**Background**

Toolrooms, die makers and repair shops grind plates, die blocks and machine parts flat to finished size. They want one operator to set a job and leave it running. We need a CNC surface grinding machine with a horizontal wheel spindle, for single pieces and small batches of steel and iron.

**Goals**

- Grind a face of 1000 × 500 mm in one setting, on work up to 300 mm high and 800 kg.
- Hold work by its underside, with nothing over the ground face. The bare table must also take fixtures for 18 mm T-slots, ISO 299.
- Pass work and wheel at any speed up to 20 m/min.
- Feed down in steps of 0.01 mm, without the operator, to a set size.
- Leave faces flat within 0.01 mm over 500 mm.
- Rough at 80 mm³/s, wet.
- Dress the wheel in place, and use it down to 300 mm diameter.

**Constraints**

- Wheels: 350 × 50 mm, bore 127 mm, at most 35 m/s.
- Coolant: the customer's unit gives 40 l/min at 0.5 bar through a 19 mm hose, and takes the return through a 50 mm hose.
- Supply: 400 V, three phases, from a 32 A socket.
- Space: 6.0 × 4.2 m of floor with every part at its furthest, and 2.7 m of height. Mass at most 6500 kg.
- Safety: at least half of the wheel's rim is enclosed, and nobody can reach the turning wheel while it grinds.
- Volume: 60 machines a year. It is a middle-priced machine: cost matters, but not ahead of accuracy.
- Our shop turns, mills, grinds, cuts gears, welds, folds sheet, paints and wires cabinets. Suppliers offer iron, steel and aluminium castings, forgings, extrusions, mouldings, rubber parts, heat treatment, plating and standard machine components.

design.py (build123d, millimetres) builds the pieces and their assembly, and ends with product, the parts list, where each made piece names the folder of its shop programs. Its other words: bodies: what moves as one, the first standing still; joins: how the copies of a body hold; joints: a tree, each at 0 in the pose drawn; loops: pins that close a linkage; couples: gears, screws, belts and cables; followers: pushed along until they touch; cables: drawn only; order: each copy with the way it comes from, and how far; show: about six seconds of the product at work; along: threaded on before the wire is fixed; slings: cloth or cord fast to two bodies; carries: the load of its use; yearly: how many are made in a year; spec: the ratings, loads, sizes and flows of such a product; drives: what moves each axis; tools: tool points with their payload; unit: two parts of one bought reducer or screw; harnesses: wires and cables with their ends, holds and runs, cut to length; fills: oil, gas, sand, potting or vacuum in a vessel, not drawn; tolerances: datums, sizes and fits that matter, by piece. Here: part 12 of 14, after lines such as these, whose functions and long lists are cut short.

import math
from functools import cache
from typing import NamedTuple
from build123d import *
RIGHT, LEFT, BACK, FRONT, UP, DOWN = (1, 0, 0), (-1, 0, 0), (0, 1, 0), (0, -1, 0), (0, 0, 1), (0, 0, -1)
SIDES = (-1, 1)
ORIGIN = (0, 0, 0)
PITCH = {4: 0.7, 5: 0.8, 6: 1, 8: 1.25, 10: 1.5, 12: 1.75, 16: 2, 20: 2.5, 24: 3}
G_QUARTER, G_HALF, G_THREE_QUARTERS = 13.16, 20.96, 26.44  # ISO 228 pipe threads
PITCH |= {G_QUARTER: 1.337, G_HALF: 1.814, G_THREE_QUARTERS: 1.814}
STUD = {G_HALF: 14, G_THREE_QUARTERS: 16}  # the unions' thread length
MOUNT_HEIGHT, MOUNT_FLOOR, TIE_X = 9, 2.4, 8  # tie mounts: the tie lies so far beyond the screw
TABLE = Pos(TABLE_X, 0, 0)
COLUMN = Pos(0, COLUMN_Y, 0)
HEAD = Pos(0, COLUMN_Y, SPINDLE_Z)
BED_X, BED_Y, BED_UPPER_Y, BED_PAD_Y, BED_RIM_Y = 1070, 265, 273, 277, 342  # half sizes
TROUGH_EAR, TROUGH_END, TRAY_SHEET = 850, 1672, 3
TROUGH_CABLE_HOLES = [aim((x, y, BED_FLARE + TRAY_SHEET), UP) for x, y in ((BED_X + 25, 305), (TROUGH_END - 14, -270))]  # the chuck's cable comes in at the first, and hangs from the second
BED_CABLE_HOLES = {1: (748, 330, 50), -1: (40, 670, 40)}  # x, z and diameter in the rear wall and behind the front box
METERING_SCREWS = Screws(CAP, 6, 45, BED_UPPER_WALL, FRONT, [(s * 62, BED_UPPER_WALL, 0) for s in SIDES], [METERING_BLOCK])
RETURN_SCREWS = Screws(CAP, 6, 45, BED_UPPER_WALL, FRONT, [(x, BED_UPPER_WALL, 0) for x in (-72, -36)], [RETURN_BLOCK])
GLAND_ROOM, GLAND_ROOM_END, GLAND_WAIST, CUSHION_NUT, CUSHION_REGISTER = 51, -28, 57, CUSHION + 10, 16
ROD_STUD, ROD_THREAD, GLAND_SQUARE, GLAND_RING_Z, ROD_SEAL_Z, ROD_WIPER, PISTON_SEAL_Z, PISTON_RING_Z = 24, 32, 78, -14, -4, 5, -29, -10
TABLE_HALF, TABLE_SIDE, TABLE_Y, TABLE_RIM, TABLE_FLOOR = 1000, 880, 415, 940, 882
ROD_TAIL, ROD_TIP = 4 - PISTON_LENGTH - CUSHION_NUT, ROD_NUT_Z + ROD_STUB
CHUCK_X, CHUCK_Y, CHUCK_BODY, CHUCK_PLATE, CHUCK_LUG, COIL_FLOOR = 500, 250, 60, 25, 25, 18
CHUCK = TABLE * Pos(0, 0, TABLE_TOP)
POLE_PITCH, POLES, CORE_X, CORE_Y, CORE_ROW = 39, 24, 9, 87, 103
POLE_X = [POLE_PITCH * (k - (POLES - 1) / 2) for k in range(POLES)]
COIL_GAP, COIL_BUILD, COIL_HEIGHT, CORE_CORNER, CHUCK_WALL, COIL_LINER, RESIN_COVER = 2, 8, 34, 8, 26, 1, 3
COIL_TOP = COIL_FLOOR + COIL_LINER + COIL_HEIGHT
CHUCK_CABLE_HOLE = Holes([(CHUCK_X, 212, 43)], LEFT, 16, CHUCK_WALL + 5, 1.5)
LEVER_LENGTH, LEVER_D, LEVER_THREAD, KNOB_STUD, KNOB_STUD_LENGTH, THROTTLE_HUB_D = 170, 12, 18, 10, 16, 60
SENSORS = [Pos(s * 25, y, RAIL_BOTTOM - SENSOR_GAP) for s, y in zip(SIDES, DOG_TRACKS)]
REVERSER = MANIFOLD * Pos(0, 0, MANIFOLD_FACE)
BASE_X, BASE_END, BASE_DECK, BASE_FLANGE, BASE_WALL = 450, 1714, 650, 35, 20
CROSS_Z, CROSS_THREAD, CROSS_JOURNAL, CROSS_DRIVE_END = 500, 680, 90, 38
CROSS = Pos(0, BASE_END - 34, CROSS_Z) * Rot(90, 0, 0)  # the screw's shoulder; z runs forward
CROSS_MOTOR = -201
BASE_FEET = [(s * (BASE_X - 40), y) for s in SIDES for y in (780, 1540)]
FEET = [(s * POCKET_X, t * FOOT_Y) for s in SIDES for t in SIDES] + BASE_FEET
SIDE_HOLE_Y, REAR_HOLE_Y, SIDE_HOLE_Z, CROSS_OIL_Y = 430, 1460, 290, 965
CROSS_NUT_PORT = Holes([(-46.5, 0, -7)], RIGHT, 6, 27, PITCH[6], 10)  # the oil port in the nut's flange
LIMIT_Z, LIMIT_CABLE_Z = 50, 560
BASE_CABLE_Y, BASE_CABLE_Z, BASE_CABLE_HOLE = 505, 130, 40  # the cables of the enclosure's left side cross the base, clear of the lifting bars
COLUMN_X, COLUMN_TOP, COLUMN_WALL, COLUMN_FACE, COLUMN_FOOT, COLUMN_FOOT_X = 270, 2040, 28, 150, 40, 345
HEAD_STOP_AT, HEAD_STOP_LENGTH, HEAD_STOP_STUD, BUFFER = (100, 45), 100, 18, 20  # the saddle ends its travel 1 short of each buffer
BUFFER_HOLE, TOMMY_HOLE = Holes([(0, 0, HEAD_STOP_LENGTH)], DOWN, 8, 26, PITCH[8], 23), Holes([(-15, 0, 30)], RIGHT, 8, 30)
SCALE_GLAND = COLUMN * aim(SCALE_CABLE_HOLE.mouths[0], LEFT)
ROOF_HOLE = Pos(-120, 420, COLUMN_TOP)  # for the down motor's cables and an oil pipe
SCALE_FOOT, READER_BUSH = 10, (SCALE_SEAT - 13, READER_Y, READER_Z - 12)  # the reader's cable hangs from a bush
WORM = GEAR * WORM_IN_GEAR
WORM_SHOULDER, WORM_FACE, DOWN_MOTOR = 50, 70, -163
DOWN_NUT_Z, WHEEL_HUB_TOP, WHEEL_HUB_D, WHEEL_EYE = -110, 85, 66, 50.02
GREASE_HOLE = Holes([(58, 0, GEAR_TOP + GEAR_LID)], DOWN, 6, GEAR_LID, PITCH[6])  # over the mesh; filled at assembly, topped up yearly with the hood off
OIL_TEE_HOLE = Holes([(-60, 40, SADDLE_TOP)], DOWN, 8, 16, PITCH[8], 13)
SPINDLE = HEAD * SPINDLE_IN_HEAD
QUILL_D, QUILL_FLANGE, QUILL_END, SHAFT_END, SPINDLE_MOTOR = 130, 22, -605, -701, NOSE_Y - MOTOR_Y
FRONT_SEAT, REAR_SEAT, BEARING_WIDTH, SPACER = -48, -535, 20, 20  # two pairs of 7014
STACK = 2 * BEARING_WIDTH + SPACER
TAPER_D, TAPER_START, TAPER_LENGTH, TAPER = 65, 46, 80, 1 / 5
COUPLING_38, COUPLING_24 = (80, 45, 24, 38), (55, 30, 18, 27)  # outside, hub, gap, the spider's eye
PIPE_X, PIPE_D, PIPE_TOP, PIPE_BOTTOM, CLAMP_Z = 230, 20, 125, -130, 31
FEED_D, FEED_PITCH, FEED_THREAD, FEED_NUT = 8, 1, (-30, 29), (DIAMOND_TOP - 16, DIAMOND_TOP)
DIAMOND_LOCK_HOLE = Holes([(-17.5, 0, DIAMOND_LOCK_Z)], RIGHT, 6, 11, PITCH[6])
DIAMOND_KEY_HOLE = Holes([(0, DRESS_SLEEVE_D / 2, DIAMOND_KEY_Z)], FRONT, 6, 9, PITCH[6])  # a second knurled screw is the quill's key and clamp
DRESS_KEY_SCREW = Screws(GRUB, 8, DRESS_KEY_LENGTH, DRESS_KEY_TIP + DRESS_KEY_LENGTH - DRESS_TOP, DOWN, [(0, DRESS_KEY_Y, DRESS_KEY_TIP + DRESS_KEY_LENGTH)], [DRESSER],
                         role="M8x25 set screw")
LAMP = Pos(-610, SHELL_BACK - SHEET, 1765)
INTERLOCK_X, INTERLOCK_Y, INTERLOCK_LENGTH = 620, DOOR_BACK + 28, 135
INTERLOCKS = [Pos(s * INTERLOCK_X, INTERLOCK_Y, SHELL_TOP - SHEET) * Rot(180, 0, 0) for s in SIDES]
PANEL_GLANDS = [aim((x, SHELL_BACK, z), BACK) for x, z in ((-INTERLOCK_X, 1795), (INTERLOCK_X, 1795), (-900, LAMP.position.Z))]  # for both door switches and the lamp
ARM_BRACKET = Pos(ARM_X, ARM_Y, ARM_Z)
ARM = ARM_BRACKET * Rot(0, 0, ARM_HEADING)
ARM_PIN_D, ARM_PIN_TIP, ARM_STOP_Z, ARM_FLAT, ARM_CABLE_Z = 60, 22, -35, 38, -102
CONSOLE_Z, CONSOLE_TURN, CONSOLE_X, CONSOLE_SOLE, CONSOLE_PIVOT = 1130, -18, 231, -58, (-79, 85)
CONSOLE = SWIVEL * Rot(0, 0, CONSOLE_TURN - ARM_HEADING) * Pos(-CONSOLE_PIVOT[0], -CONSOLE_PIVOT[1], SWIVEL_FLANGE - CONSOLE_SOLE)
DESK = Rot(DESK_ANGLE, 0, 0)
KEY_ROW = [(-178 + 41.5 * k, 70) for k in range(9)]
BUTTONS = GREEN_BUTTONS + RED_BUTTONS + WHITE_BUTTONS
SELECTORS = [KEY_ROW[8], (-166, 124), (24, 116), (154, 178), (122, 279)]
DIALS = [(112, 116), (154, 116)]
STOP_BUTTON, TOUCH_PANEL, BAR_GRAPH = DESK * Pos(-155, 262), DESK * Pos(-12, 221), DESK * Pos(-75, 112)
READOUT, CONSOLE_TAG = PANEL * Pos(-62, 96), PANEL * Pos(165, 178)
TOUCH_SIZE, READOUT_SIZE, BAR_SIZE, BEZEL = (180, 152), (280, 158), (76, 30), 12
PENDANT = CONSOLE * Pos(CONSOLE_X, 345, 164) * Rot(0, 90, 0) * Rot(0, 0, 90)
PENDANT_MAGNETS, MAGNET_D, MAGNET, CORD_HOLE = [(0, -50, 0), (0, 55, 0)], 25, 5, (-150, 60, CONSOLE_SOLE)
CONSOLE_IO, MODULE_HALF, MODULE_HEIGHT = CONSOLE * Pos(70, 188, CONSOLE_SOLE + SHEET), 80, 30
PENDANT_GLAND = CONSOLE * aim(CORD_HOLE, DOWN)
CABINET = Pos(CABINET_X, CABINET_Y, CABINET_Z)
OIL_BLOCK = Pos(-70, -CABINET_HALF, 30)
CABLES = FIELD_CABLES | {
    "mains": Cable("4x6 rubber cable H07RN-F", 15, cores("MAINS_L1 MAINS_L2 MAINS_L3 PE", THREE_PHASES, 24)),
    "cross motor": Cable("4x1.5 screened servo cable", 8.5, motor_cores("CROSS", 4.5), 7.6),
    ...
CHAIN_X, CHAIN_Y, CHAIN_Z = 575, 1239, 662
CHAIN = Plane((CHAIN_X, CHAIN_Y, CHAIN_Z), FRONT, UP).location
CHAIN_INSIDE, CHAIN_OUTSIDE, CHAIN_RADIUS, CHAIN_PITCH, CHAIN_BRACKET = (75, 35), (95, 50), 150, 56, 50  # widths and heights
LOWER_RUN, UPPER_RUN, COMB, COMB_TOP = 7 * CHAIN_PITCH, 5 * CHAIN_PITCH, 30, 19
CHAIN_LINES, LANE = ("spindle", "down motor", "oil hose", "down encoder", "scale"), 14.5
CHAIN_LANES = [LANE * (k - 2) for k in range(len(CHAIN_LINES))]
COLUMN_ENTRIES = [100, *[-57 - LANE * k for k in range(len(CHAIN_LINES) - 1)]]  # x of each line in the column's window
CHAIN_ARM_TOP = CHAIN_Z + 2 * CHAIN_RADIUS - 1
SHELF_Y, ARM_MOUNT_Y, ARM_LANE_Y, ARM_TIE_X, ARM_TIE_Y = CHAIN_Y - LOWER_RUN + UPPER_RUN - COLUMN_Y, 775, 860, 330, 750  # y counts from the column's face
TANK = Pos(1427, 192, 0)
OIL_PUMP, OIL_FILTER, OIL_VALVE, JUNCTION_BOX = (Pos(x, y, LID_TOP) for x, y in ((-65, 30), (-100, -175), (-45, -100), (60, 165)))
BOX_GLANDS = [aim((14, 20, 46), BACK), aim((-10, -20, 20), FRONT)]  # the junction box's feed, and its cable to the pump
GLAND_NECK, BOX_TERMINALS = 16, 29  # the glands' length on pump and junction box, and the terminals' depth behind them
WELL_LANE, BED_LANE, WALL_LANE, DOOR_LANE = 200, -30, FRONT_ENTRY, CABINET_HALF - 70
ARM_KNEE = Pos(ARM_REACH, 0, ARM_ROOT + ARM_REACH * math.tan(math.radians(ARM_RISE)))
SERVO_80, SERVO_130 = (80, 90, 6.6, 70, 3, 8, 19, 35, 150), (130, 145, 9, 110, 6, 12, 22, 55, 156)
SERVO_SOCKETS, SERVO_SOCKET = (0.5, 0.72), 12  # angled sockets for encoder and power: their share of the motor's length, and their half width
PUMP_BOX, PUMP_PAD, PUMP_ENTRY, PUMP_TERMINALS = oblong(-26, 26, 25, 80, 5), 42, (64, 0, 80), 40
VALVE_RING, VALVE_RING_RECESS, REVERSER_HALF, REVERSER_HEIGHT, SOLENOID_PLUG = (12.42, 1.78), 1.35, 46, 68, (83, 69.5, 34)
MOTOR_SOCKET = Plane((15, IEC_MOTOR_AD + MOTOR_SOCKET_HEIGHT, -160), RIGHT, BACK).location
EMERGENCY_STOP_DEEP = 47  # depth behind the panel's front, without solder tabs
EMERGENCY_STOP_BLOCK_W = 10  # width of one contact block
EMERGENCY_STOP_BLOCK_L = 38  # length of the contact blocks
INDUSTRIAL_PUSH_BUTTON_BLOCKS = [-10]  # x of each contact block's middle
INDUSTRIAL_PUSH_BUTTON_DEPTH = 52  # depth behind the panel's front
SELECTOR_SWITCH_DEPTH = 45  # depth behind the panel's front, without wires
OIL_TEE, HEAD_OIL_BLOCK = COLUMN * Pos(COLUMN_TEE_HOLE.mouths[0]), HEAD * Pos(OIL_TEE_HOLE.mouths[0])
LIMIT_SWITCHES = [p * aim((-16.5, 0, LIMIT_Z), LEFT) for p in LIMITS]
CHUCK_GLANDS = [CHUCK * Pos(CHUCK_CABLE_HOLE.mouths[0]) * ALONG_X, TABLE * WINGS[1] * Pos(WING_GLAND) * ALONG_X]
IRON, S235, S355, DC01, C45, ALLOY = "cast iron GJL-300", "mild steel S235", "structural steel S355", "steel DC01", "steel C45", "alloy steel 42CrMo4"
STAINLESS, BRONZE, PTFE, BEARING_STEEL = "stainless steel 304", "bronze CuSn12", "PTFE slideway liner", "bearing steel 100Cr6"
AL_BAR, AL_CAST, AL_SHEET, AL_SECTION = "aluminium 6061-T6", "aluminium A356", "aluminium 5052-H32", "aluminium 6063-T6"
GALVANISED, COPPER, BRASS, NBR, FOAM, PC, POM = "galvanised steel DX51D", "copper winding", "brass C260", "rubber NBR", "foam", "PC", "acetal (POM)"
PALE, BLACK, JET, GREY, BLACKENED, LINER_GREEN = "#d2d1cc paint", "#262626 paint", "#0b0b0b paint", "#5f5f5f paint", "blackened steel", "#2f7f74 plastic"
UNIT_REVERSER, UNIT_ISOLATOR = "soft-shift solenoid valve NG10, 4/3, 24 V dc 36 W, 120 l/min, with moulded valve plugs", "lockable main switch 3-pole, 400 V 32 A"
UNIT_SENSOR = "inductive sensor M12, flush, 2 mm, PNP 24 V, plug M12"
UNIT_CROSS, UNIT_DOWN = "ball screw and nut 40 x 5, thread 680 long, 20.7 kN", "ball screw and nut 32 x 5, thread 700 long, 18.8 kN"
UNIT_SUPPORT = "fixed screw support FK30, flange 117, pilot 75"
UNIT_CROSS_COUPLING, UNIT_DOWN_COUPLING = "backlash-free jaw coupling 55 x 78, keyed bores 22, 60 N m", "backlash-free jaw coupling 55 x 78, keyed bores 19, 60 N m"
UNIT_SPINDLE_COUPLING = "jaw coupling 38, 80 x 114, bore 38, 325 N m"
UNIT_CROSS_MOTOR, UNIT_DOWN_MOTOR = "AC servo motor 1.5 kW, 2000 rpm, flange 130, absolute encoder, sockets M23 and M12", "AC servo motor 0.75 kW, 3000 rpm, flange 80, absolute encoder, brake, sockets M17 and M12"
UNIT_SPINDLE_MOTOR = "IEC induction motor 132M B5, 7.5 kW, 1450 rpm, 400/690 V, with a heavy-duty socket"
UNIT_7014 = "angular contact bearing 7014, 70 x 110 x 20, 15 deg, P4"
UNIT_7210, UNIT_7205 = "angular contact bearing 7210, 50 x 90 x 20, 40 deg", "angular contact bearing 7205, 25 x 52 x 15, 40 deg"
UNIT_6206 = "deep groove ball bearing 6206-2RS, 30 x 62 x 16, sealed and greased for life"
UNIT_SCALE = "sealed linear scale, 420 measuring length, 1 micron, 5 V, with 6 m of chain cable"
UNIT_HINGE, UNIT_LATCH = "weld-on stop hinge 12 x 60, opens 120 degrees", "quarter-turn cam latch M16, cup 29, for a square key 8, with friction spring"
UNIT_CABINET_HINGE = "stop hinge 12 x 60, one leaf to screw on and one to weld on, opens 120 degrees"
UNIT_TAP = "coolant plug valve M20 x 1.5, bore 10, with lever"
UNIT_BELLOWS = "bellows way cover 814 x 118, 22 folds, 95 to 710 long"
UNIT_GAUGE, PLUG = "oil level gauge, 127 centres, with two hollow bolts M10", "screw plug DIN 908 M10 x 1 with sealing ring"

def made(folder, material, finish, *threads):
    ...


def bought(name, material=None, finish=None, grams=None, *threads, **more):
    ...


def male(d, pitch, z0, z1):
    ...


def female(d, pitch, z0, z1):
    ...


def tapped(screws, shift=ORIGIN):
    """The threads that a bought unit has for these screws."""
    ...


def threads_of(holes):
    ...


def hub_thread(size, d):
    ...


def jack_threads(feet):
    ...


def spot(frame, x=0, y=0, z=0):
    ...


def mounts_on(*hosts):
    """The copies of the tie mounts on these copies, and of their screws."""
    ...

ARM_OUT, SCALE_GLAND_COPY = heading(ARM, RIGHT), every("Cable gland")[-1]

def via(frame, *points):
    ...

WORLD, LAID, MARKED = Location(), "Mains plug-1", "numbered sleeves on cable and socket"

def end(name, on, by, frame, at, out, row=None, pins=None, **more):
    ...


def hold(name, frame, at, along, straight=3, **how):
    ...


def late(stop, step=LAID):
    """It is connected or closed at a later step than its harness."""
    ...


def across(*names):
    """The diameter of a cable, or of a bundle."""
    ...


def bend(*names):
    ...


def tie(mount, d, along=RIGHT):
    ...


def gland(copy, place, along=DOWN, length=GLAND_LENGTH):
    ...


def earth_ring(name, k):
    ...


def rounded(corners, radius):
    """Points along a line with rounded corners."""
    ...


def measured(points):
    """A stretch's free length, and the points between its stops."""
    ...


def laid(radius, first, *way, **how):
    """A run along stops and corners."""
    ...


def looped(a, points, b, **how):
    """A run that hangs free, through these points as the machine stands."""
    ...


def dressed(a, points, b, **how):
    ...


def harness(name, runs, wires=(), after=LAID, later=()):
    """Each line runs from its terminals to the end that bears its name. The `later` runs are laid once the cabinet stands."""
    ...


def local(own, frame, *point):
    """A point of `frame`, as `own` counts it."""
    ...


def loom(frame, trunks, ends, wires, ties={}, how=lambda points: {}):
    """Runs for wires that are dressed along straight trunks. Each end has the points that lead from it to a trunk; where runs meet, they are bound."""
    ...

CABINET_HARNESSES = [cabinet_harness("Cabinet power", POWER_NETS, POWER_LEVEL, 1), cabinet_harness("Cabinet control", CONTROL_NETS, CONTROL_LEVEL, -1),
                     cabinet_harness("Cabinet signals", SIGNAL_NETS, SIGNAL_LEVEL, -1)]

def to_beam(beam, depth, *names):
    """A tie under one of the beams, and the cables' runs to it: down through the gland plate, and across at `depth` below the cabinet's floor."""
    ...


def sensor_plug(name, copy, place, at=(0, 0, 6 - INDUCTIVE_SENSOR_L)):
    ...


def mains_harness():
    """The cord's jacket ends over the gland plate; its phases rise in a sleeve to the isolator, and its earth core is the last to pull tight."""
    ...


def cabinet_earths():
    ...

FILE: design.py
def enclosure_harness():
    """Door switches, lamp and earths. The left side's cables cross the rear base; the plugs are wired on once the cables are through their glands."""
    lefts, rights = ("left door", "lamp"), ("right door", "enclosure earth")
    (beam, runs), left, right, door = to_beam("enclosure", 100, *lefts, *rights, "bed earth"), across(*lefts), across(*rights), across("right door")
    left_top, right_low, right_top, radius = tie("left panel 3", left), tie("right panel 1", right), tie("right panel 3", door), 32
    runs += [laid(radius, beam, (600, 440, 320), earth_ring("bed earth", 1)),
             laid(radius, beam, tie("right base 1", left), *[(s * (BASE_X + MOUNT_HEIGHT + left / 2), BASE_CABLE_Y, BASE_CABLE_Z) for s in (1, -1)], tie("left base 1", left), tie("left base 2", left),
                  (-BASE_X - 100, BASE_CABLE_Y - 20, 560), tie("left channel", left), *[tie(f"left panel {k}", left) for k in (1, 2)], left_top, cover="spiral"),
             laid(40, beam, tie("right base 2", right), (BASE_X + 100, BASE_CABLE_Y - 20, 560), tie("right channel", right), right_low, cover="spiral"),
             laid(20, right_low, earth_ring("enclosure earth", 2)), laid(radius, right_low, tie("right panel 2", door), right_top),
             laid(26, left_top, spot(PANEL_GLANDS[2], z=70), gland("Cable gland-3", PANEL_GLANDS[2]), spot(PANEL_GLANDS[2], z=-55),
                  end("lamp", "Work lamp-1", "M12 4", LAMP, (-140, -22, 0), LEFT, fitted_in_place=True))]
    for k, (side, top) in enumerate((("left", left_top), ("right", right_top))):
        switch = end(f"{side} door", f"Door switch-{k + 1}", "M12 8", INTERLOCKS[k], (0, -INTERLOCK_LENGTH, 20), FRONT, fitted_in_place=True)
        runs.append(laid(28, top, gland(f"Cable gland-{k + 1}", PANEL_GLANDS[k]), tie(f"{side} roof", door), switch))
    return harness("Enclosure", runs)


def front_box_harness():
    """Reversing switches and solenoids, through the bed; their ends are long enough to be plugged before the box is closed."""
    names = [f"{side} {kind}" for kind in ("reversal", "solenoid") for side in ("left", "right")]
    (beam, runs), d, (x, z, _), (front_x, front_z, _) = to_beam("front box", 85, *names), across(*names), BED_CABLE_HOLES[1], BED_CABLE_HOLES[-1]
    sill, rib, last = tie("sill 1", d), tie("middle rib", d), tie("bed front", d)
    runs.append(laid(34, beam, (x - 11, BED_UPPER_Y + 50, z), (x - 11, BED_Y - 70, z), (x - 11, BED_LANE, sill.at.Z), sill, tie("sill 2", d), rib,
                     (front_x, rib.at.Y, front_z), (front_x, last.at.Y - 6, front_z), last, cover="spiral"))
    for k, (side, s) in enumerate(zip(("left", "right"), SIDES)):
        switch = sensor_plug(f"{side} reversal", f"Limit sensor-{k + 3}", SENSORS[k])
        plug = end(f"{side} solenoid", "Reversing valve-1", "mould", REVERSER, (s * SOLENOID_PLUG[0], *SOLENOID_PLUG[1:]), BACK)
        runs += [laid(20, last, (-85, switch.at.Y, 630 - 8 * k), (switch.at.X, switch.at.Y, 630 - 8 * k), switch),
                 laid(24, last, (-100 - 10 * k, plug.at.Y - 12 * k, 675 + 15 * k), (plug.at.X, plug.at.Y, 675 + 15 * k), plug)]
    return harness("Front box", runs)


def module_plug(name, pins, x, y):
    return end(name, "Console module-1", f"pluggable 3.81 {pins}", CONSOLE_IO, (x, y, MODULE_HEIGHT), UP, RIGHT, keyed="coding pins")


def console_harness():
    """It crosses the arm's and the console's hinge along their axes."""
    names, radius = ("console", "bus", "stop"), 42
    (beam, runs), d, (x, z, _) = to_beam("console", 75, *names), across(*names), BED_CABLE_HOLES[1]
    last, knee = tie("console", d), ARM * ARM_KNEE
    runs.append(laid(radius, beam, (x + 11, BED_UPPER_Y + 50, z), (x + 11, BED_Y - 70, z), tie("end rib", d), cover="spiral"))
    runs.append(laid(radius, tie("end rib", d), *via(ARM_BRACKET, (0, 150, ARM_CABLE_Z), (0, -6, ARM_CABLE_Z - 4)), *via(ARM, (-6, 0, 80), (70, 0, 80)), *via(knee, (-62, 0, -42), (0, 0, 70)),
                     *via(CONSOLE * Pos(*CONSOLE_PIVOT, CONSOLE_SOLE), (0, -5, -120), (0, -5, 34)), last, cover="braid"))
    contacts = {str(k + 1): (s * EMERGENCY_STOP_BLOCK_W / 2, t * (EMERGENCY_STOP_BLOCK_L / 2 - 5), -EMERGENCY_STOP_DEEP) for k, (s, t) in enumerate((s, t) for s in SIDES for t in SIDES)}
    stop = end("stop", "Emergency stop contacts-1", "ferrule", CONSOLE * STOP_BUTTON, (0, 0, -EMERGENCY_STOP_DEEP), DOWN, pins=contacts)
    runs += [laid(26, last, spot(CONSOLE, -40, 240, 22), module_plug("console", 4, -70, 10)), laid(28, last, spot(CONSOLE, -45, 262, 5), spot(CONSOLE, 18, 198, 38), module_plug("bus", 3, -52, 10)),
             laid(24, last, spot(CONSOLE * STOP_BUTTON, z=-130), stop)]
    return harness("Console feed", runs)


def desk_harness(side, spine, taken, plug, slack):
    """Buttons, selectors and dials on one side of the swivel, bound behind the desk; one wire loops 24 V from contact to contact.
    The loom is tied to the face, and its `slack` lets that be lifted before the plug is pulled."""
    depth, desk, ends, reach, wires, contacts = -83, CONSOLE * DESK, {}, {}, [], []

    def wire_to(label, copy, by, at, pins, out=DOWN, way=()):
        u, v, _ = (at, *way)[-1]
        ends[label] = end(label, copy, by, desk, at, out, **({"pins": pins} if pins else {"row": UP, "keyed": "coding pins"})), [at, *way, (u, v, depth)]
        if u != spine:
            reach[v, u > spine] = max((u, v), reach.get((v, u > spine), (spine, v)), key=lambda place: abs(place[0] - spine))

    for kind, copy, places, shift, half, back in (("button", "Button contacts", BUTTONS, INDUSTRIAL_PUSH_BUTTON_BLOCKS[0], 14, INDUSTRIAL_PUSH_BUTTON_DEPTH),
                                                  ("selector", "Selector contacts", SELECTORS, 0, 15, SELECTOR_SWITCH_DEPTH)):
        for k, (u, v) in enumerate(places, 1):
            if taken(u):
                wire_to(f"{kind} {k}", f"{copy}-{k}", "ferrule", (u + shift, v, -back), {pin: (u + shift, v + s * half, -back) for pin, s in (("3", 1), ("4", -1))})
                contacts.append((v, u, f"{kind} {k}"))
    feeds = ["module.1", *[f"{label}.3" for *_, label in sorted(contacts, reverse=True)]]
    wires += [["+24V", a, b, "0.5 mm2 red", 0.1] for a, b in zip(feeds, feeds[1:])]
    signals = [(label.upper().replace(" ", "_"), f"{label}.4") for *_, label in contacts]
    for k, (u, v) in enumerate(DIALS, 1):
        if taken(u):
            wire_to(f"dial {k}", f"Potentiometer-{k}", "solder", (u, v, -18), {str(pin + 2): (u + 5 * pin, v, -18) for pin in (-1, 0, 1)})
            signals += [(net, f"dial {k}.{pin}") for pin, net in enumerate(("0V", f"DIAL_{k}", "+10V"), 1)]
    u, v, _ = local(DESK, BAR_GRAPH)
    if taken(u):
        wire_to("bar graph", "Bar graph-1", "pluggable 3.81 3", (u - BAR_SIZE[0] / 2 + BEZEL, v, -28), None, LEFT, [(spine, v, -28)])
        signals += [(net, f"bar graph.{pin}") for pin, net in enumerate(("+24V", "0V", "CHUCK_GAUGE"), 1)]
    wires += [[net, f"module.{k}", pin, "0.5 mm2 blue", 0.02] for k, (net, pin) in enumerate(signals, 2)]
    anchor = tie(f"desk {side}", 1.2 * 1.7 * math.sqrt(len(signals) + 1))
    u, v, w = at = local(desk, Pos(anchor.at))
    slack = [slack, (u, v + 45, slack[2]), (u, v + 45, w), at, (u, v - 38, w), (u, v - 38, w - 45), (spine, v - 53, depth)]
    trunks = [((u, v, depth), (spine, v, depth)) for u, v in reach.values()] + [((spine, KEY_ROW[0][1], depth), (spine, max(slack[-1][1], *[v for _, v in reach.values()]), depth))]
    ends["module"] = late(module_plug("module", len(signals) + 1, plug, -10)), [local(desk, CONSOLE_IO, plug, -10, MODULE_HEIGHT + rise) for rise in (0, 40)] + slack
    return harness(f"Desk {side}", loom(desk, trunks, ends, wires, {at: anchor}), wires, mounts_on("Console face-1")[-1])


def display_harness():
    touch = end("touch panel", "Touch panel-1", "pluggable 3.81 4", CONSOLE * TOUCH_PANEL, (-55, 44, -38), DOWN, RIGHT)
    readout = end("readout", "Readout-1", "pluggable 3.81 4", CONSOLE * READOUT, (100, BEZEL - READOUT_SIZE[1] / 2, -19), FRONT, RIGHT)
    return harness("Displays", [laid(36, module_plug("touch panel terminals", 4, -34, 10), spot(CONSOLE, 36, 198, 50), spot(CONSOLE * TOUCH_PANEL, -55, 44, -125), touch),
                                laid(30, module_plug("readout terminals", 4, -16, 10), *via(CONSOLE, (54, 198, 45), (38, 298, 20)), readout)])


def pendant_harness():
    plug = end("pendant terminals", "Console module-1", "pluggable 3.81 8", CONSOLE_IO, (-MODULE_HALF, 0, 12), LEFT, BACK, fitted_in_place=True)
    outlet, box = gland("Cable gland-4", PENDANT_GLAND, UP), end("pendant", "Pendant box-1", "lead", PENDANT, (0, -130, 19), FRONT)
    wrap = [hold(f"wrap {k}", CONSOLE, at, tuple(Vector(way).normalized())) for k, (at, way) in enumerate((((-125, 20, -190), (1, -0.5, -1.6)), ((225, 190, -295), (0.4, 1, 1))), 1)]
    return harness("Pendant", [laid(25, plug, *via(CONSOLE, (-92, 150, -16), (-92, 48, -22), (*CORD_HOLE[:2], -22)), outlet), looped(outlet, [], wrap[0]),
                               looped(wrap[0], via(CONSOLE, (0, 5, -305), (130, 60, -345)), wrap[1], cover="spiral"), looped(wrap[1], [], box)])


def tank_harness():
    """The way oil's pressure switch, its pump and the tank's earth."""
    names, box = ("oil pump", "tank earth"), [TANK * JUNCTION_BOX * place for place in BOX_GLANDS]
    (beam, runs), post, radius = to_beam("tank", 145, "pressure", *names), tie("tank", across(*names)), bend("oil pump")
    switch = sensor_plug("pressure", "Oil distributor-1", CABINET * OIL_BLOCK, (15, -24, -31))
    runs += [laid(24, beam, *[(stop.at.X, switch.at.Y + 5, 310) for stop in (beam, switch)], switch),
             laid(50, beam, (beam.at.X, 500, 300), (1150, 510, 110), (post.at.X, 510, 110), post, cover="spiral"), laid(16, post, earth_ring("tank earth", 3)),
             laid(radius, post, (post.at.X, post.at.Y, spot(box[0])[2]), gland("Junction box-1", box[0], DOWN, GLAND_NECK), end("oil pump", "Junction box-1", "ferrule", box[0], (0, 0, -BOX_TERMINALS), UP, BACK, pitch=6))]
    pump = TANK * OIL_PUMP * Pos(PUMP_ENTRY)
    link = laid(radius, end("pump link terminals", "Junction box-1", "ferrule", box[1], (0, 0, -BOX_TERMINALS), UP, BACK, pitch=6), gland("Junction box-1", box[1], UP, GLAND_NECK),
                spot(box[1], z=60), (spot(box[1])[0] + 10, spot(box[1], z=60)[1], spot(pump, z=65)[2]), spot(pump, z=65), gland("Oil pump-1", pump, DOWN, GLAND_NECK),
                end("pump link", "Oil pump-1", "ferrule", pump, (0, 0, PUMP_TERMINALS - PUMP_ENTRY[2]), UP, BACK, pitch=8))
    return [harness("Tank", runs), harness("Oil pump", [link])]


def limits_harness():
    """It is plugged and tied in the well before the column's slide covers that."""
    names = ("front limit", "rear limit")
    (beam, later), d, one = to_beam("limits", 75, *names), across(*names), across(names[0])
    wall_tie, fork = tie("limits wall", d), hold("fork", WORLD, (WELL_LANE, REAR_HOLE_Y, LIMIT_CABLE_Z - 55), DOWN)
    front, rear = (sensor_plug(name, f"Limit sensor-{k + 1}", LIMIT_SWITCHES[k]) for k, name in enumerate(names))
    runs = [laid(26, wall_tie, *[(x, REAR_HOLE_Y, LIMIT_CABLE_Z) for x in (wall_tie.at.X, WELL_LANE)], fork, cover="spiral"),
            laid(24, fork, tie("well 2", one), tie("well 1", one), front), laid(24, fork, tie("well 3", one), rear)]
    return harness("Cross limits", runs, after=mounts_on("Rear base-1")[-1], later=[*later, laid(30, beam, wall_tie, cover="spiral")])


def servo_plug(name, copy, frame, size, by, out):
    """An angled socket on a servo motor."""
    square, *_, length = size
    middle = Vector(0, square / 2 + 1.5 * SERVO_SOCKET, -length * SERVO_SOCKETS[name.endswith("motor")])
    return end(name, copy, by, frame, middle + Vector(out) * SERVO_SOCKET, out)


def cross_harness():
    names, motor = ("cross motor", "cross encoder"), CROSS * Pos(0, 0, CROSS_MOTOR)
    (beam, runs), d = to_beam("cross motor", 160, *names), across(*names)
    last = tie("cross end", d)
    runs.append(laid(60, beam, tie("cross wall", d), (BASE_X + 20, BASE_END + 45, 460), last, cover="spiral"))
    return harness("Cross feed", runs + [laid(75, last, servo_plug(name, "Cross motor-1", motor, SERVO_130, by, RIGHT)) for name, by in zip(names, ("M23 6", "M12 8"))])


def through_chain(name, start, rise, *before):
    """From a stop up behind the chain, `rise` from its comb; through the chain; and over the arm to the column's window. Gives the runs and their last tie."""
    k, d = CHAIN_LINES.index(name), across(name)
    comb = hold("comb", CHAIN, (-CHAIN_BRACKET - COMB / 2, CHAIN_LANES[k], COMB_TOP + d / 2), RIGHT, 10, tie="Drag chain-1")
    arm, y, z = tie(f"{name} arm", d), ARM_LANE_Y + LANE * k, CHAIN_ARM_TOP + d / 2
    middle = hold("arm", COLUMN, (ARM_TIE_X, y, z), LEFT, tie="Chain arm-1")
    window = hold("window", COLUMN, (COLUMN_ENTRIES[k], ARM_TIE_Y, z), FRONT, tie="Chain arm-1")
    bend_y, radius = CHAIN_Y - LOWER_RUN, (arm.at.Z - comb.at.Z) / 2
    links = rounded([comb.at, *[Vector(comb.at.X, bend_y - radius, stop.at.Z) for stop in (comb, arm)], arm.at], radius)
    return [laid(bend(name), start, *before, *[(stop.at.X, comb.at.Y + rise, stop.at.Z) for stop in (start, comb)], comb._replace(way=Vector(FRONT))),
            {"via": [comb, *measured(links[:8] + links[9:]), arm], "chain": True},
            laid(60 + LANE * k, arm._replace(way=-arm.way), spot(COLUMN, arm.at.X, y, z), middle, spot(COLUMN, COLUMN_ENTRIES[k], y, z), window)], window


def to_column(name, depth, rise):
    """A cable's runs from its terminals to its lug in the column, and the tie there."""
    beam, runs = to_beam(name, depth, name)
    (chain, window), lug = through_chain(name, beam, rise), tie(f"{name} lug", across(name))
    return [*runs, *chain, laid(bend(name), window, (window.at.X, lug.at.Y, window.at.Z), lug)], lug


def spindle_harness():
    """Over the motor the cable stands in an arch, which rolls as the head rises."""
    (runs, lug), socket = to_column("spindle", 85, 175), SPINDLE * Pos(0, 0, SPINDLE_MOTOR) * MOTOR_SOCKET
    plug, crown = end("spindle", "Spindle motor-1", "heavy-duty 4", socket, ORIGIN, UP, RIGHT, amps=35), 1860
    radius = math.hypot(plug.at.X - lug.at.X, plug.at.Y - lug.at.Y) / 2 - 1
    return harness("Spindle", [*runs, laid(radius, lug, *[(stop.at.X, stop.at.Y, crown) for stop in (lug, plug)], plug)])


def down_harness(name, depth, rise, slope, shift, by, out, *over):
    """Up the column's rear corner and through its roof; `slope` gives the heights between which it comes forward."""
    (runs, lug), d, hole = to_column(name, depth, rise), across(name), COLUMN * ROOF_HOLE * Pos(*shift)
    roof, (x, y, _) = tie(f"{name} roof", d), spot(hole)
    plug = servo_plug(name, "Down motor-1", WORM * Pos(0, 0, DOWN_MOTOR), SERVO_80, by, out)
    return harness(name.capitalize(), [*runs, laid(bend(name), lug, tie(f"{name} upper lug", d), (lug.at.X, lug.at.Y, slope[0]), (x, y, slope[1]), (x, y, roof.at.Z), roof, *over, plug)])


def scale_harness():
    """From the gland in the column's side the reader's own cable hangs in a U."""
    (runs, lug), outlet = to_column("scale", 75, 95), gland(SCALE_GLAND_COPY, SCALE_GLAND, UP)
    reader, (x, y, z), radius = end("scale", "Scale reader-1", "lead", HEAD, READER_BUSH, DOWN), spot(SCALE_GLAND, z=-70), bend("scale")
    return harness("Scale", [*runs, laid(radius, lug, (x, lug.at.Y - 45, z), (x, y, z), outlet),
                             looped(outlet, [(-350, y - 5, 1340), (-340, y - 25, 1170), (-320, 900, 1040), (-300, reader.at.Y + 8, 1200)], reader)])


def oil_hose():
    """It takes the way oil from the distributor along the cabinet's back, and through the chain to the column's tee."""
    d = across("oil hose")
    start, last = end("oil hose terminals", "Oil distributor-1", "fitting", CABINET * OIL_BLOCK, (-43, -10, 0), LEFT), tie("hose 2", d)
    chain, window = through_chain("oil hose", last, 70)
    tee = end("oil hose", "Oil tee-1", "fitting", OIL_TEE, (0, 10, 12), BACK)
    return harness("Oil hose", [laid(30, start, (last.at.X, start.at.Y, start.at.Z), tie("hose 1", d), last), *chain,
                                laid(30, window, *[(stop.at.X, tee.at.Y + 40, stop.at.Z) for stop in (window, tee)], tee)])


def chuck_harnesses():
    """The coils lie in series, and are soldered to the cable before they are potted. The cable hangs in a loop from the right trough to the wing's end."""
    (beam, later), d, radius = to_beam("chuck", 125, "chuck"), across("chuck"), 36
    floor, outlet = (hold(f"grommet {k + 1}", TROUGH_CABLE_HOLES[k], (0, 0, -TRAY_SHEET / 2), way, 4, by=f"Trough grommet-{k + 1}") for k, way in enumerate((UP, DOWN)))
    inlet, wing, (x, y, _) = gland("Chuck gland-1", CHUCK_GLANDS[0]), gland("Chuck gland-2", CHUCK_GLANDS[1]), floor.at
    socket, plug = (end(name, "table", "M12 power 3", TABLE, (790, 240, TABLE_FLOOR + MOUNT_HEIGHT + d / 2), out, mates=other)
                    for name, out, other in (("chuck", RIGHT, "Chuck.chuck tail terminals"), ("chuck tail terminals", LEFT, "Chuck feed.chuck")))
    first_tie, *ties, last_tie = (tie(f"trough {name}", d) for name in ("floor 1", "floor 2", 1, 2))
    trough = [laid(44, floor, first_tie), laid(90, first_tie, *ties, last_tie), laid(44, last_tie, outlet)]
    later += [laid(50, beam, (beam.at.X + 40, 340, beam.at.Z), tie("bed rear", d), (x, y, 660), floor), looped(outlet, [(1700, -225, 600), (1840, 60, 320), (1985, 335, 700)], wing),
              laid(60, wing, *[tie(f"wing {k}", d) for k in range(1, 5)], socket._replace(entry=socket.entry | {"fitted_in_place": True}))]
    _, lane, height = CHUCK_CABLE_HOLE.mouths[0]
    jacket, outer, top = hold("chuck tail", CHUCK, (POLE_X[-1] + 12, lane, height), LEFT, by="strip", body="table"), CORE_ROW + CORE_Y + COIL_GAP + COIL_BUILD / 2, COIL_TOP + 1.5

    def tap(name, pole, side, y, out):
        return end(name, f"Chuck coil-{2 * pole + (2 if side > 0 else 1)}", "solder", CHUCK, (POLE_X[pole], side * y, top), out)

    first, last, turn_x = tap("first coil", 0, 1, outer, BACK), tap("last coil", POLES - 1, 1, outer, LEFT), POLE_X[-1] - 22
    tapes = [hold(f"tape {k}", CHUCK, (x, CHUCK_Y - CHUCK_WALL - 2, height), LEFT, by="tape", on="Chuck body-1") for k, x in enumerate(POLE_X[-4::-6], 1)]
    leads = [laid(radius, inlet, jacket), dressed(jacket, via(CHUCK, (turn_x, lane, height), (turn_x, outer, top)), last), dressed(jacket, [], tapes[0]),
             *[dressed(a, [], b) for a, b in zip(tapes, tapes[1:])], dressed(tapes[-1], via(CHUCK, (POLE_X[0], lane + 6, top)), first),
             dressed(jacket, via(CHUCK, (turn_x, lane, height), (turn_x, lane + 2, COIL_FLOOR + 4)), earth_ring("body", 6))]
    wires = [[net, f"chuck tail.{k}", f"{to}.1", f"1.5 mm2 {colour}", amps] for k, ((net, colour, amps), to) in enumerate(zip(CABLES["chuck"].cores, ("last coil", "first coil", "body")), 1)]
    links = [(tap(f"{k + 1} front", k, -1, 2 * CORE_ROW - outer, BACK), tap(f"{k + 1} rear", k, 1, 2 * CORE_ROW - outer, FRONT)) for k in range(POLES)]
    links += [(tap(f"{k + 1} onward", k, -(-1) ** k, outer, RIGHT), tap(f"{k + 2} back", k + 1, -(-1) ** k, outer, LEFT)) for k in range(POLES - 1)]
    joints = [[f"COIL_LINK_{k}", f"{a.name}.1", f"{b.name}.1", "0.75 mm2 PTFE red", CABLES["chuck"].cores[0][2]] for k, (a, b) in enumerate(links, 1)]
    return [harness("Chuck feed", trough, after=mounts_on("Trough-2")[-1], later=later), harness("Chuck", leads, wires, "Chuck gland-1", [laid(radius, plug, tie("table", d), inlet)]),
            harness("Chuck coils", [dressed(a, [], b) for a, b in links], joints, "Chuck gland-1")]


HARNESSES = [
    *chuck_harnesses(), limits_harness(), *CABINET_HARNESSES, mains_harness(), cabinet_earths(), enclosure_harness(), front_box_harness(), *tank_harness(), cross_harness(), spindle_harness(),
    down_harness("down motor", 225, 145, (1680, 1910), (0, 0), "M17 7", DOWN, spot(COLUMN, 0, 540, COLUMN_TOP + 14), spot(WORM, 0, 58, DOWN_MOTOR - 275)),
    down_harness("down encoder", 245, 120, (1630, 1890), (16, -9), "M12 8", LEFT), scale_harness(), oil_hose(), console_harness(),
    desk_harness("left", -125, lambda u: u < -70, -50, (-50, 165, -55)), desk_harness("right", 133, lambda u: u > -70, 25, (75, 215, -75)), display_harness(), pendant_harness(),
]


product = {
    "name": "Surface grinding machine with PLC cycles",
    "yearly": 60,
    "pieces": {
        "Bed": made("bed", IRON, BLACK, *jack_threads(FEET[:4])),
        "Levelling pad": made("levelling_pad", C45, BLACKENED),
        "Levelling screw": bought("ISO4017 M24x110", finish=BLACKENED),
        "Levelling nut": bought("ISO4032 M24", finish=BLACKENED),
        "Lifting cover": made("lifting_cover", DC01, "white paint"),
        "Bed cover": made("bed_cover", S235, BLACK),
        "Name plate": made("name_plate", AL_BAR, "#d9ae1c paint"),
        "Oil inlet": bought("push-in fitting G1/4 for tube 8", "brass", "black plastic", 20, male(G_QUARTER, 1.337, -9, 0)),
        "Trough": made("trough", S235, PALE),
        "Trough end": made("trough_end", S235, PALE),
        "Trough grommet": bought("rubber grommet for a 14 mm hole, 14 x 10, 3 mm panel", NBR, "black rubber", 1, flexible=True),

        "Blind grommet": bought("blind rubber grommet for a 14 mm hole, 3 mm panel", NBR, "black rubber", 2, flexible=True),
        "Gutter": made("gutter", DC01, BLACK),
        "Gutter end": made("gutter_end", DC01, BLACK),
        "Gutter foot": made("gutter_foot", S235, BLACK),
        "Coolant channel": made("coolant_channel", DC01, PALE),
        "Channel end": made("channel_end", DC01, PALE),
        "Drain spigot": made("drain_spigot", S235, PALE),
        "Cylinder cap": made("cylinder_cap", S355, GREY),
        "Cylinder head": made("cylinder_head", S355, GREY),
        "Cylinder tube": made("cylinder_tube", S355, GREY),
        "Gland": made("gland", BRONZE, "bronze"),
        "Rod seal": bought("U-cup rod seal 45 x 55 x 8", "rubber PU", "blue rubber", 7),
        "Rod wiper": bought("rod wiper seal 45 x 53 x 5", "rubber PU", "blue rubber", 4),
        "Screw plug": bought(PLUG, "steel", "zinc steel", 7, male(10, 1, -8, 0)),
        "Gland ring": bought("ORING 60x3"),
        "Piston rod": made("piston_rod", C45, "chrome", male(ROD_STUD, PITCH[ROD_STUD], ROD_TAIL, ROD_TAIL + ROD_THREAD), male(ROD_STUD, PITCH[ROD_STUD], ROD_TIP - ROD_THREAD, ROD_TIP)),
        "Piston": made("piston", IRON, "cast iron"),
        "Piston seal": bought("piston seal 63 x 53 x 8", "rubber PU", "blue rubber", 8),
        "Piston O-ring": bought("ORING 24x2"),
        "Cushion sleeve": made("cushion_sleeve", C45, "steel"),
        "Cushion nut": made("cushion_nut", C45, "steel", female(ROD_STUD, PITCH[ROD_STUD], 0, CUSHION_NUT)),
        "Rod pad": bought("polyurethane washer 24 x 44 x 6, 95 Shore A", "rubber PU", "black rubber", 8),
        "Rod washer": bought("ISO7089 M24"),
        "Rod nut": bought("ISO4032 M24"),
        "Rod bracket": made("rod_bracket", S355, GREY),
        "Front box": made("front_box", AL_CAST, PALE),
        "Throttle body": made("throttle_body", IRON, "cast iron"),
        "Throttle spool": made("throttle_spool", ALLOY, "ground steel"),
        "Spool ring": bought("ORING 25x3"),
        "Spool stop nut": bought("ISO4035 M10"),
        "Throttle hub": made("throttle_hub", C45, "chrome", {"male": False, "d": LEVER_D, "pitch": PITCH[LEVER_D], "from": [14, 0, 15], "to": [30, 0, 15]}),
        "Lever rod": made("lever_rod", C45, "chrome", male(LEVER_D, PITCH[LEVER_D], 0, LEVER_THREAD), male(KNOB_STUD, PITCH[KNOB_STUD], LEVER_LENGTH - KNOB_STUD_LENGTH, LEVER_LENGTH)),
        "Ball knob": bought("ball knob 32, M10", "bakelite", "black plastic", 22, female(10, 1.5, 0, 17)),
        "Throttle dial": made("throttle_dial", AL_SHEET, "aluminium"),
        "Manifold": made("manifold", S355, BLACKENED),
        "Reversing valve": bought(UNIT_REVERSER, "cast iron", GREY, 5100),
        "Valve ring": bought("ORING 12.42x1.78"),
        "Bulkhead": made("bulkhead", S235, "zinc steel"),
        "Pipe union": bought("cutting-ring stud coupling G1/2 for tube 16", "steel", "zinc steel", 110, male(G_HALF, 1.814, -STUD[G_HALF], 0)),
        "Large pipe union": bought("cutting-ring stud coupling G3/4 for tube 22", "steel", "zinc steel", 175, male(G_THREE_QUARTERS, 1.814, -STUD[G_THREE_QUARTERS], 0)),
        "Long union": bought("extended stud coupling G1/2 for pipe 16, 80 long", "steel", "zinc steel", 280, male(G_HALF, 1.814, -STUD[G_HALF], 0)),
        "Large long union": bought("extended stud coupling G3/4 for pipe 22, 80 long", "steel", "zinc steel", 350, male(G_THREE_QUARTERS, 1.814, -STUD[G_THREE_QUARTERS], 0)),
        "Metering block": bought("way-oil metering block, one inlet and seven outlets for tube 6", "brass", "brass", 420, *tapped(METERING_SCREWS)),
        "Return block": bought("oil return manifold, two tails for hose 25 and three push-in inlets for tube 8", "aluminium", "aluminium", 520, *tapped(RETURN_SCREWS)),
        "Table": made("table", IRON, PALE),
        "Table plug": bought("screw plug DIN 908 G1/2 with sealing ring", "stainless steel", "stainless steel", 50, male(G_HALF, 1.814, -STUD[G_HALF], 0)),
        "Table vee liner": made("table_vee_liner", PTFE, LINER_GREEN),
        "Table flat liner": made("table_flat_liner", PTFE, LINER_GREEN),
        "Vee wiper": made("vee_wiper", NBR, "black rubber"),
        "Flat wiper": made("flat_wiper", NBR, "black rubber"),
        "Vee wiper clamp": made("vee_wiper_clamp", DC01, "zinc steel"),
        "Flat wiper clamp": made("flat_wiper_clamp", DC01, "zinc steel"),
        "Wing": made("wing", S235, PALE),
        "Wing seal": bought("self-adhesive closed-cell NBR foam seal 16 x 4, 0.95 m", FOAM, "black rubber", 9),
        "Left wing end": made("left_wing_end", S235, PALE),
        "Right wing end": made("right_wing_end", S235, PALE),
        "Dog rail": made("dog_rail", DC01, PALE),
        "Rail strip": made("rail_strip", S235, PALE),
        "Dog": made("dog", S235, BLACKENED),
        "Cranked dog": made("cranked_dog", S235, BLACKENED),
        "Dog knob": bought("fluted knob 32 with stud M8x14", "bakelite", "black plastic", 25, male(8, 1.25, -14, 0)),
        "Chuck body": made("chuck_body", S235, "steel"),
        "Coil liner": made("coil_liner", "PET", "white plastic"),
        "Chuck coil": made("chuck_coil", COPPER, "copper"),
        "Chuck potting": made("chuck_potting", "cast epoxy", "black plastic"),
        "Chuck O-ring": bought("O-ring 888 x 2.5, NBR 70", NBR, "black rubber", 17),
        "Pole plate": made("pole_plate", S235, "ground steel"),
        "Pole strip": made("pole_strip", BRASS, "brass"),
        "Chuck back stop": made("chuck_back_stop", STAINLESS, "stainless steel"),
        "Chuck end stop": made("chuck_end_stop", STAINLESS, "stainless steel"),
        "T nut": bought("T-slot nut DIN 508 M16 x 18", "steel C45", BLACKENED, 65, female(16, 2, -28, -8)),
        "Chuck gland": bought("brass cable gland M16 x 1.5, IP68", "brass", "nickel", 25, male(16, 1.5, -9, 0)),
        "Gland nut": bought("thin brass nut M16 x 1.5, 19 across flats", "brass", "nickel", 4, female(16, 1.5, -4, 0)),
        "Rear base": made("rear_base", IRON, BLACK, *jack_threads(BASE_FEET)),
        "Base dowel": bought("ISO2338 16x60"),
        "Limit bracket": made("limit_bracket", S235, "zinc steel"),
        "Limit sensor": bought(UNIT_SENSOR, "brass", "nickel", 28, male(12, 1, -42, 0)),
        "Sensor nut": bought("thin brass nut M12 x 1, 17 across flats", "brass", "nickel", 4.6, female(12, 1, -4, 0)),
        "Cross screw": bought(UNIT_CROSS, "bearing steel", "bright steel", 7500, male(30, 1.5, -CROSS_JOURNAL, -64)),
        "Cross nut": bought(UNIT_CROSS, "bearing steel", "grey steel", 964, *threads_of(CROSS_NUT_PORT)),
        "Oil fitting": bought("compression fitting M6 for tube 6", "brass", "brass", 12, male(6, PITCH[6], -9, 0)),
        "Nut bracket": made("nut_bracket", S355, GREY),
        "Screw support": bought(UNIT_SUPPORT, "steel C45", BLACKENED, 1470),
        "Screw support inner": bought(UNIT_SUPPORT, "bearing steel", "ground steel", 253),
        "Cross lock nut": bought("precision lock nut M30 x 1.5", ALLOY, BLACKENED, 95, female(30, 1.5, 0, 16)),
        "Tail block": made("tail_block", S355, GREY),
        "Tail bearing outer": bought(UNIT_6206, BEARING_STEEL, "ground steel", 95),
        "Tail bearing inner": bought(UNIT_6206, BEARING_STEEL, "ground steel", 105),
        "Tail circlip": bought("shaft circlip DIN 471 30 x 1.5, groove 28.6 x 1.6", "spring steel", BLACKENED, 3.3, flexible=True),
        "Stop ring": bought("polyurethane buffer ring 40 x 60 x 12", "rubber PU", "black rubber", 22),
        "Front stop ring": bought("polyurethane buffer ring 40 x 80 x 12", "rubber PU", "black rubber", 54),
        "Coupling key": bought("parallel key DIN 6885 A 6 x 6 x 25", "steel C45", "steel", 7),
        "Cross coupling hub": bought(UNIT_CROSS_COUPLING, "steel", "steel", 500, hub_thread(COUPLING_24, 22)),
        "Cross spider": bought(UNIT_CROSS_COUPLING, "rubber PU", "red", 21),
        "Motor lantern": made("motor_lantern", IRON, BLACK),
        "Cross motor": bought(UNIT_CROSS_MOTOR, "aluminium and steel", "black paint", 5829),
        "Cross motor shaft": bought(UNIT_CROSS_MOTOR, "steel C45", "steel", 690),
        "Column slide": made("column_slide", IRON, BLACK),
        "Slide vee liner": made("slide_vee_liner", PTFE, LINER_GREEN),
        "Slide flat liner": made("slide_flat_liner", PTFE, LINER_GREEN),
        "Bellows": bought(UNIT_BELLOWS, "rubber coated fabric", "black rubber", 2100, flexible=True),
        "Way cover": made("way_cover", DC01, BLACK),
        "Way cover end": made("way_cover_end", DC01, BLACK),
        "Column": made("column", IRON, BLACK),
        "Left trim": made("left_trim", DC01, BLACK),
        "Right trim": made("right_trim", DC01, BLACK),
        "Hood": made("hood", DC01, BLACK),
        "Hood side": made("hood_side", DC01, BLACK),
        "Upper cover": made("upper_cover", STAINLESS, "stainless steel"),
        "Middle cover": made("middle_cover", STAINLESS, "stainless steel"),
        "Lower cover": made("lower_cover", STAINLESS, "stainless steel"),
        "Apron wiper": made("apron_wiper", "felt", "grey felt"),
        "Rear cover": made("rear_cover", DC01, BLACK),
        "Chain arm": made("chain_arm", S235, BLACK),
        "Left shield": made("left_shield", DC01, BLACK),
        "Right shield": made("right_shield", DC01, BLACK),
        "Hose bracket": made("hose_bracket", AL_BAR, "aluminium"),
        "Hose tail": bought("hose tail G1/2 for hose 19", "brass", "brass", 70, male(G_HALF, 1.814, -STUD[G_HALF], 0)),
        "Scale carrier": made("scale_carrier", S235, BLACKENED),
        "Scale": bought(UNIT_SCALE, "aluminium", BLACK, 900),
        "Scale reader": bought(UNIT_SCALE, "aluminium", BLACK, 150),
        "Gear housing": made("gear_housing", IRON, GREY),
        "Nut bearing outer": bought(UNIT_7210, BEARING_STEEL, "ground steel", 210),
        "Nut bearing inner": bought(UNIT_7210, BEARING_STEEL, "ground steel", 260),
        "Thrust ring": made("thrust_ring", C45, BLACKENED),
        "Nut sleeve": made("nut_sleeve", ALLOY, "steel", male(50, 1.5, WHEEL_HUB_TOP - 2, WHEEL_HUB_TOP + 18)),
        "Sleeve key": bought("low parallel key DIN 6885-3 10 x 6 x 40", "steel C45", "steel", 18),
        "Worm wheel": made("worm_wheel", BRONZE, "bronze"),
        "Sleeve lock nut": bought("precision lock nut M50 x 1.5", ALLOY, BLACKENED, 190, female(50, 1.5, 0, 14)),
        "Down nut": bought(UNIT_DOWN, "bearing steel", "grey steel", 620),
        "Down screw": bought(UNIT_DOWN, "bearing steel", "bright steel", 4300),
        "Worm": made("worm", ALLOY, "steel"),
        "Worm bearing outer": bought(UNIT_7205, BEARING_STEEL, "ground steel", 60),
        "Worm bearing inner": bought(UNIT_7205, BEARING_STEEL, "ground steel", 70),
        "Worm cap": made("worm_cap", C45, BLACKENED),
        "Worm seal": bought("radial lip seal DIN 3760, 25 x 40 x 7", NBR, "black rubber", 8),
        "Sleeve seal": bought("radial lip seal DIN 3760, 60 x 82 x 8", NBR, "black rubber", 26),
        "Grease nipple": bought("cone-head lubricating nipple M6", "steel", "zinc steel", 2, male(GREASE_HOLE.d, GREASE_HOLE.pitch, -5.5, 0)),
        "Head stop": made("head_stop", C45, BLACKENED, male(12, PITCH[12], -HEAD_STOP_STUD, -4)),
        "Head buffer": bought("rubber end-stop buffer 30 x 20 with a steel stud M8 x 20", "rubber NR", "black rubber", 30, male(BUFFER_HOLE.d, BUFFER_HOLE.pitch, -20, 0)),
        "Down coupling hub": bought(UNIT_DOWN_COUPLING, "steel", "steel", 531, hub_thread(COUPLING_24, 19)),
        "Down spider": bought(UNIT_DOWN_COUPLING, "rubber PU", "red", 21),
        "Down motor": bought(UNIT_DOWN_MOTOR, "aluminium and steel", "black paint", 2506),
        "Down motor shaft": bought(UNIT_DOWN_MOTOR, "steel C45", "steel", 374),
        "Gear lid": made("gear_lid", S235, BLACK),
        "Screw tube": made("screw_tube", S235, BLACK),
        "Tube cap": made("tube_cap", S235, BLACK),
        "Wheelhead": made("wheelhead", IRON, BLACK),
        "Head liner": made("head_liner", PTFE, LINER_GREEN),
        "Head side liner": made("head_side_liner", PTFE, LINER_GREEN),
        "Gib": made("gib", IRON, "cast iron"),
        "Keeper": made("keeper", IRON, "cast iron"),
        "Screw foot": made("screw_foot", C45, BLACKENED),
        "Oil tee": bought("way-oil junction for tube 6, six adjustable outlets with blanking caps, stud M8", "brass", "brass", 310, male(OIL_TEE_HOLE.d, OIL_TEE_HOLE.pitch, -10, 0)),
        "Screw foot pin": bought("ISO2338 10x40"),
        "Apron": made("apron", S235, BLACK),
        "Sliding cover": made("sliding_cover", STAINLESS, "stainless steel"),
        "Cartridge": made("cartridge", C45, "ground steel"),
        "Spindle": made("spindle", ALLOY, "ground steel", male(30, 1.5, TAPER_START + TAPER_LENGTH, TAPER_START + TAPER_LENGTH + 26),  # the nose's thread is left-handed
                        *[male(70, 2, z, z + 19) for z in (FRONT_SEAT + STACK, REAR_SEAT - STACK - 19)]),
        "Spindle bearing outer": bought(UNIT_7014, BEARING_STEEL, "ground steel", 274),
        "Spindle bearing inner": bought(UNIT_7014, BEARING_STEEL, "ground steel", 336),
        "Inner spacer": made("inner_spacer", ALLOY, "ground steel"),
        "Outer spacer": made("outer_spacer", ALLOY, "ground steel"),
        "Spindle lock nut": bought("precision lock nut M70 x 2, 92 x 18, radial screws", ALLOY, BLACKENED, 372, female(70, 2, 0, 18)),
        "Front cap": made("front_cap", C45, BLACKENED),
        "Spindle seal": bought("radial lip seal with dust lip DIN 3760 AS, 65 x 85 x 8", NBR, "black rubber", 26),
        "Rear cap": made("rear_cap", C45, BLACKENED),
        "Spindle key": bought("parallel key DIN 6885 A 10 x 8 x 40", "steel C45", "steel", 24),
        "Spindle coupling hub": bought(UNIT_SPINDLE_COUPLING, "steel", "steel", 1480, hub_thread(COUPLING_38, 38)),
        "Spindle spider": bought(UNIT_SPINDLE_COUPLING, "rubber PU", "red", 58),
        "Spindle motor": bought(UNIT_SPINDLE_MOTOR, "aluminium", "grey paint", 40480),
        "Spindle motor cowl": bought(UNIT_SPINDLE_MOTOR, "mild steel", "black paint", 1380),
        "Spindle motor shaft": bought(UNIT_SPINDLE_MOTOR, "steel C45", "steel", 4140),
        "Wheel hub": made("wheel_hub", C45, "ground steel"),
        "Grinding wheel": bought("vitrified alumina grinding wheel 350 x 50 x 127, 35 m/s", "ceramic", "#d4d9dc ceramic", 9200),
        "Blotter": bought("polyester wheel blotter 190 x 127 x 0.5, for wet grinding", "PET", "white plastic", 11),
        "Wheel flange": made("wheel_flange", C45, BLACKENED),
        "Balance weight": made("balance_weight", C45, BLACKENED),
        "Spindle nut": made("spindle_nut", C45, BLACKENED, female(30, 1.5, 0, 20)),  # left-handed, so that the cut tightens it
        "Guard collar": made("guard_collar", S235, JET),
        "Guard back": made("guard_back", S235, JET),
        "Guard rim": made("guard_rim", S235, JET),
        "Spark hood": made("spark_hood", DC01, JET),
        "Guard door": made("guard_door", S235, JET),
        "Guard flap": made("guard_flap", STAINLESS, "stainless steel"),
        "Flap knob": bought("long-necked knurled screw 26, M8x14", "steel", "chrome", 130, male(8, 1.25, -14, 0)),
        "Hinge frame leaf": bought(UNIT_HINGE, "mild steel", BLACKENED, 70),
        "Hinge door leaf": bought(UNIT_HINGE, "mild steel", BLACKENED, 35),
        "Cabinet hinge": bought(UNIT_CABINET_HINGE, "mild steel", BLACKENED, 80),
        "Cabinet hinge leaf": bought(UNIT_CABINET_HINGE, "mild steel", BLACKENED, 35),
        "Latch housing": bought(UNIT_LATCH, "zinc", "chrome", 25, male(16, 1, -15, 0)),
        "Latch nut": bought(UNIT_LATCH, "steel", "zinc steel", 5, female(16, 1, -4, 0)),
        "Latch insert": bought(UNIT_LATCH, "zinc", "chrome", 15),
        "Latch cam": bought(UNIT_LATCH, "steel", "zinc steel", 10),
        "Latch lug": made("latch_lug", S235, JET),
        "Pipe clamp": made("pipe_clamp", S235, JET),
        "Pipe knob": bought("fluted knob 40 with stud M8x18", "bakelite", "black plastic", 35, male(8, 1.25, -18, 0)),
        "Coolant pipe": made("coolant_pipe", STAINLESS, "stainless steel", male(PIPE_D, 1.5, PIPE_BOTTOM, PIPE_BOTTOM + 16), male(PIPE_D, 1.5, PIPE_TOP - 14, PIPE_TOP)),
        "Nozzle": made("nozzle", AL_BAR, "aluminium", female(PIPE_D, 1.5, 0, 16)),
        "Tap body": bought(UNIT_TAP, "brass", "nickel", 150, female(PIPE_D, 1.5, -28, -14), female(PIPE_D, 1.5, 14, 28)),
        "Tap handle": bought(UNIT_TAP, "steel", "chrome", 45),
        "Hose elbow": bought("hose elbow M20 x 1.5 for hose 19", "brass", "nickel", 140, male(PIPE_D, 1.5, -14, 0)),
        "Dresser body": made("dresser_body", IRON, BLACK, *tapped(DRESS_KEY_SCREW)),
        "Dresser key nut": bought("ISO4035 M8"),
        "Wiper plate": made("wiper_plate", STAINLESS, "stainless steel"),
        "Dresser ram": made("dresser_ram", C45, "chrome"),
        "Dresser pin": bought("ISO2338 10x50"),
        "Dresser sleeve": made("dresser_sleeve", C45, "chrome", *threads_of(DIAMOND_LOCK_HOLE), *threads_of(DIAMOND_KEY_HOLE)),
        "Diamond quill": made("diamond_quill", C45, "ground steel", female(FEED_D, FEED_PITCH, *FEED_NUT)),
        "Diamond screw": made("diamond_screw", C45, "chrome", male(FEED_D, FEED_PITCH, *FEED_THREAD)),
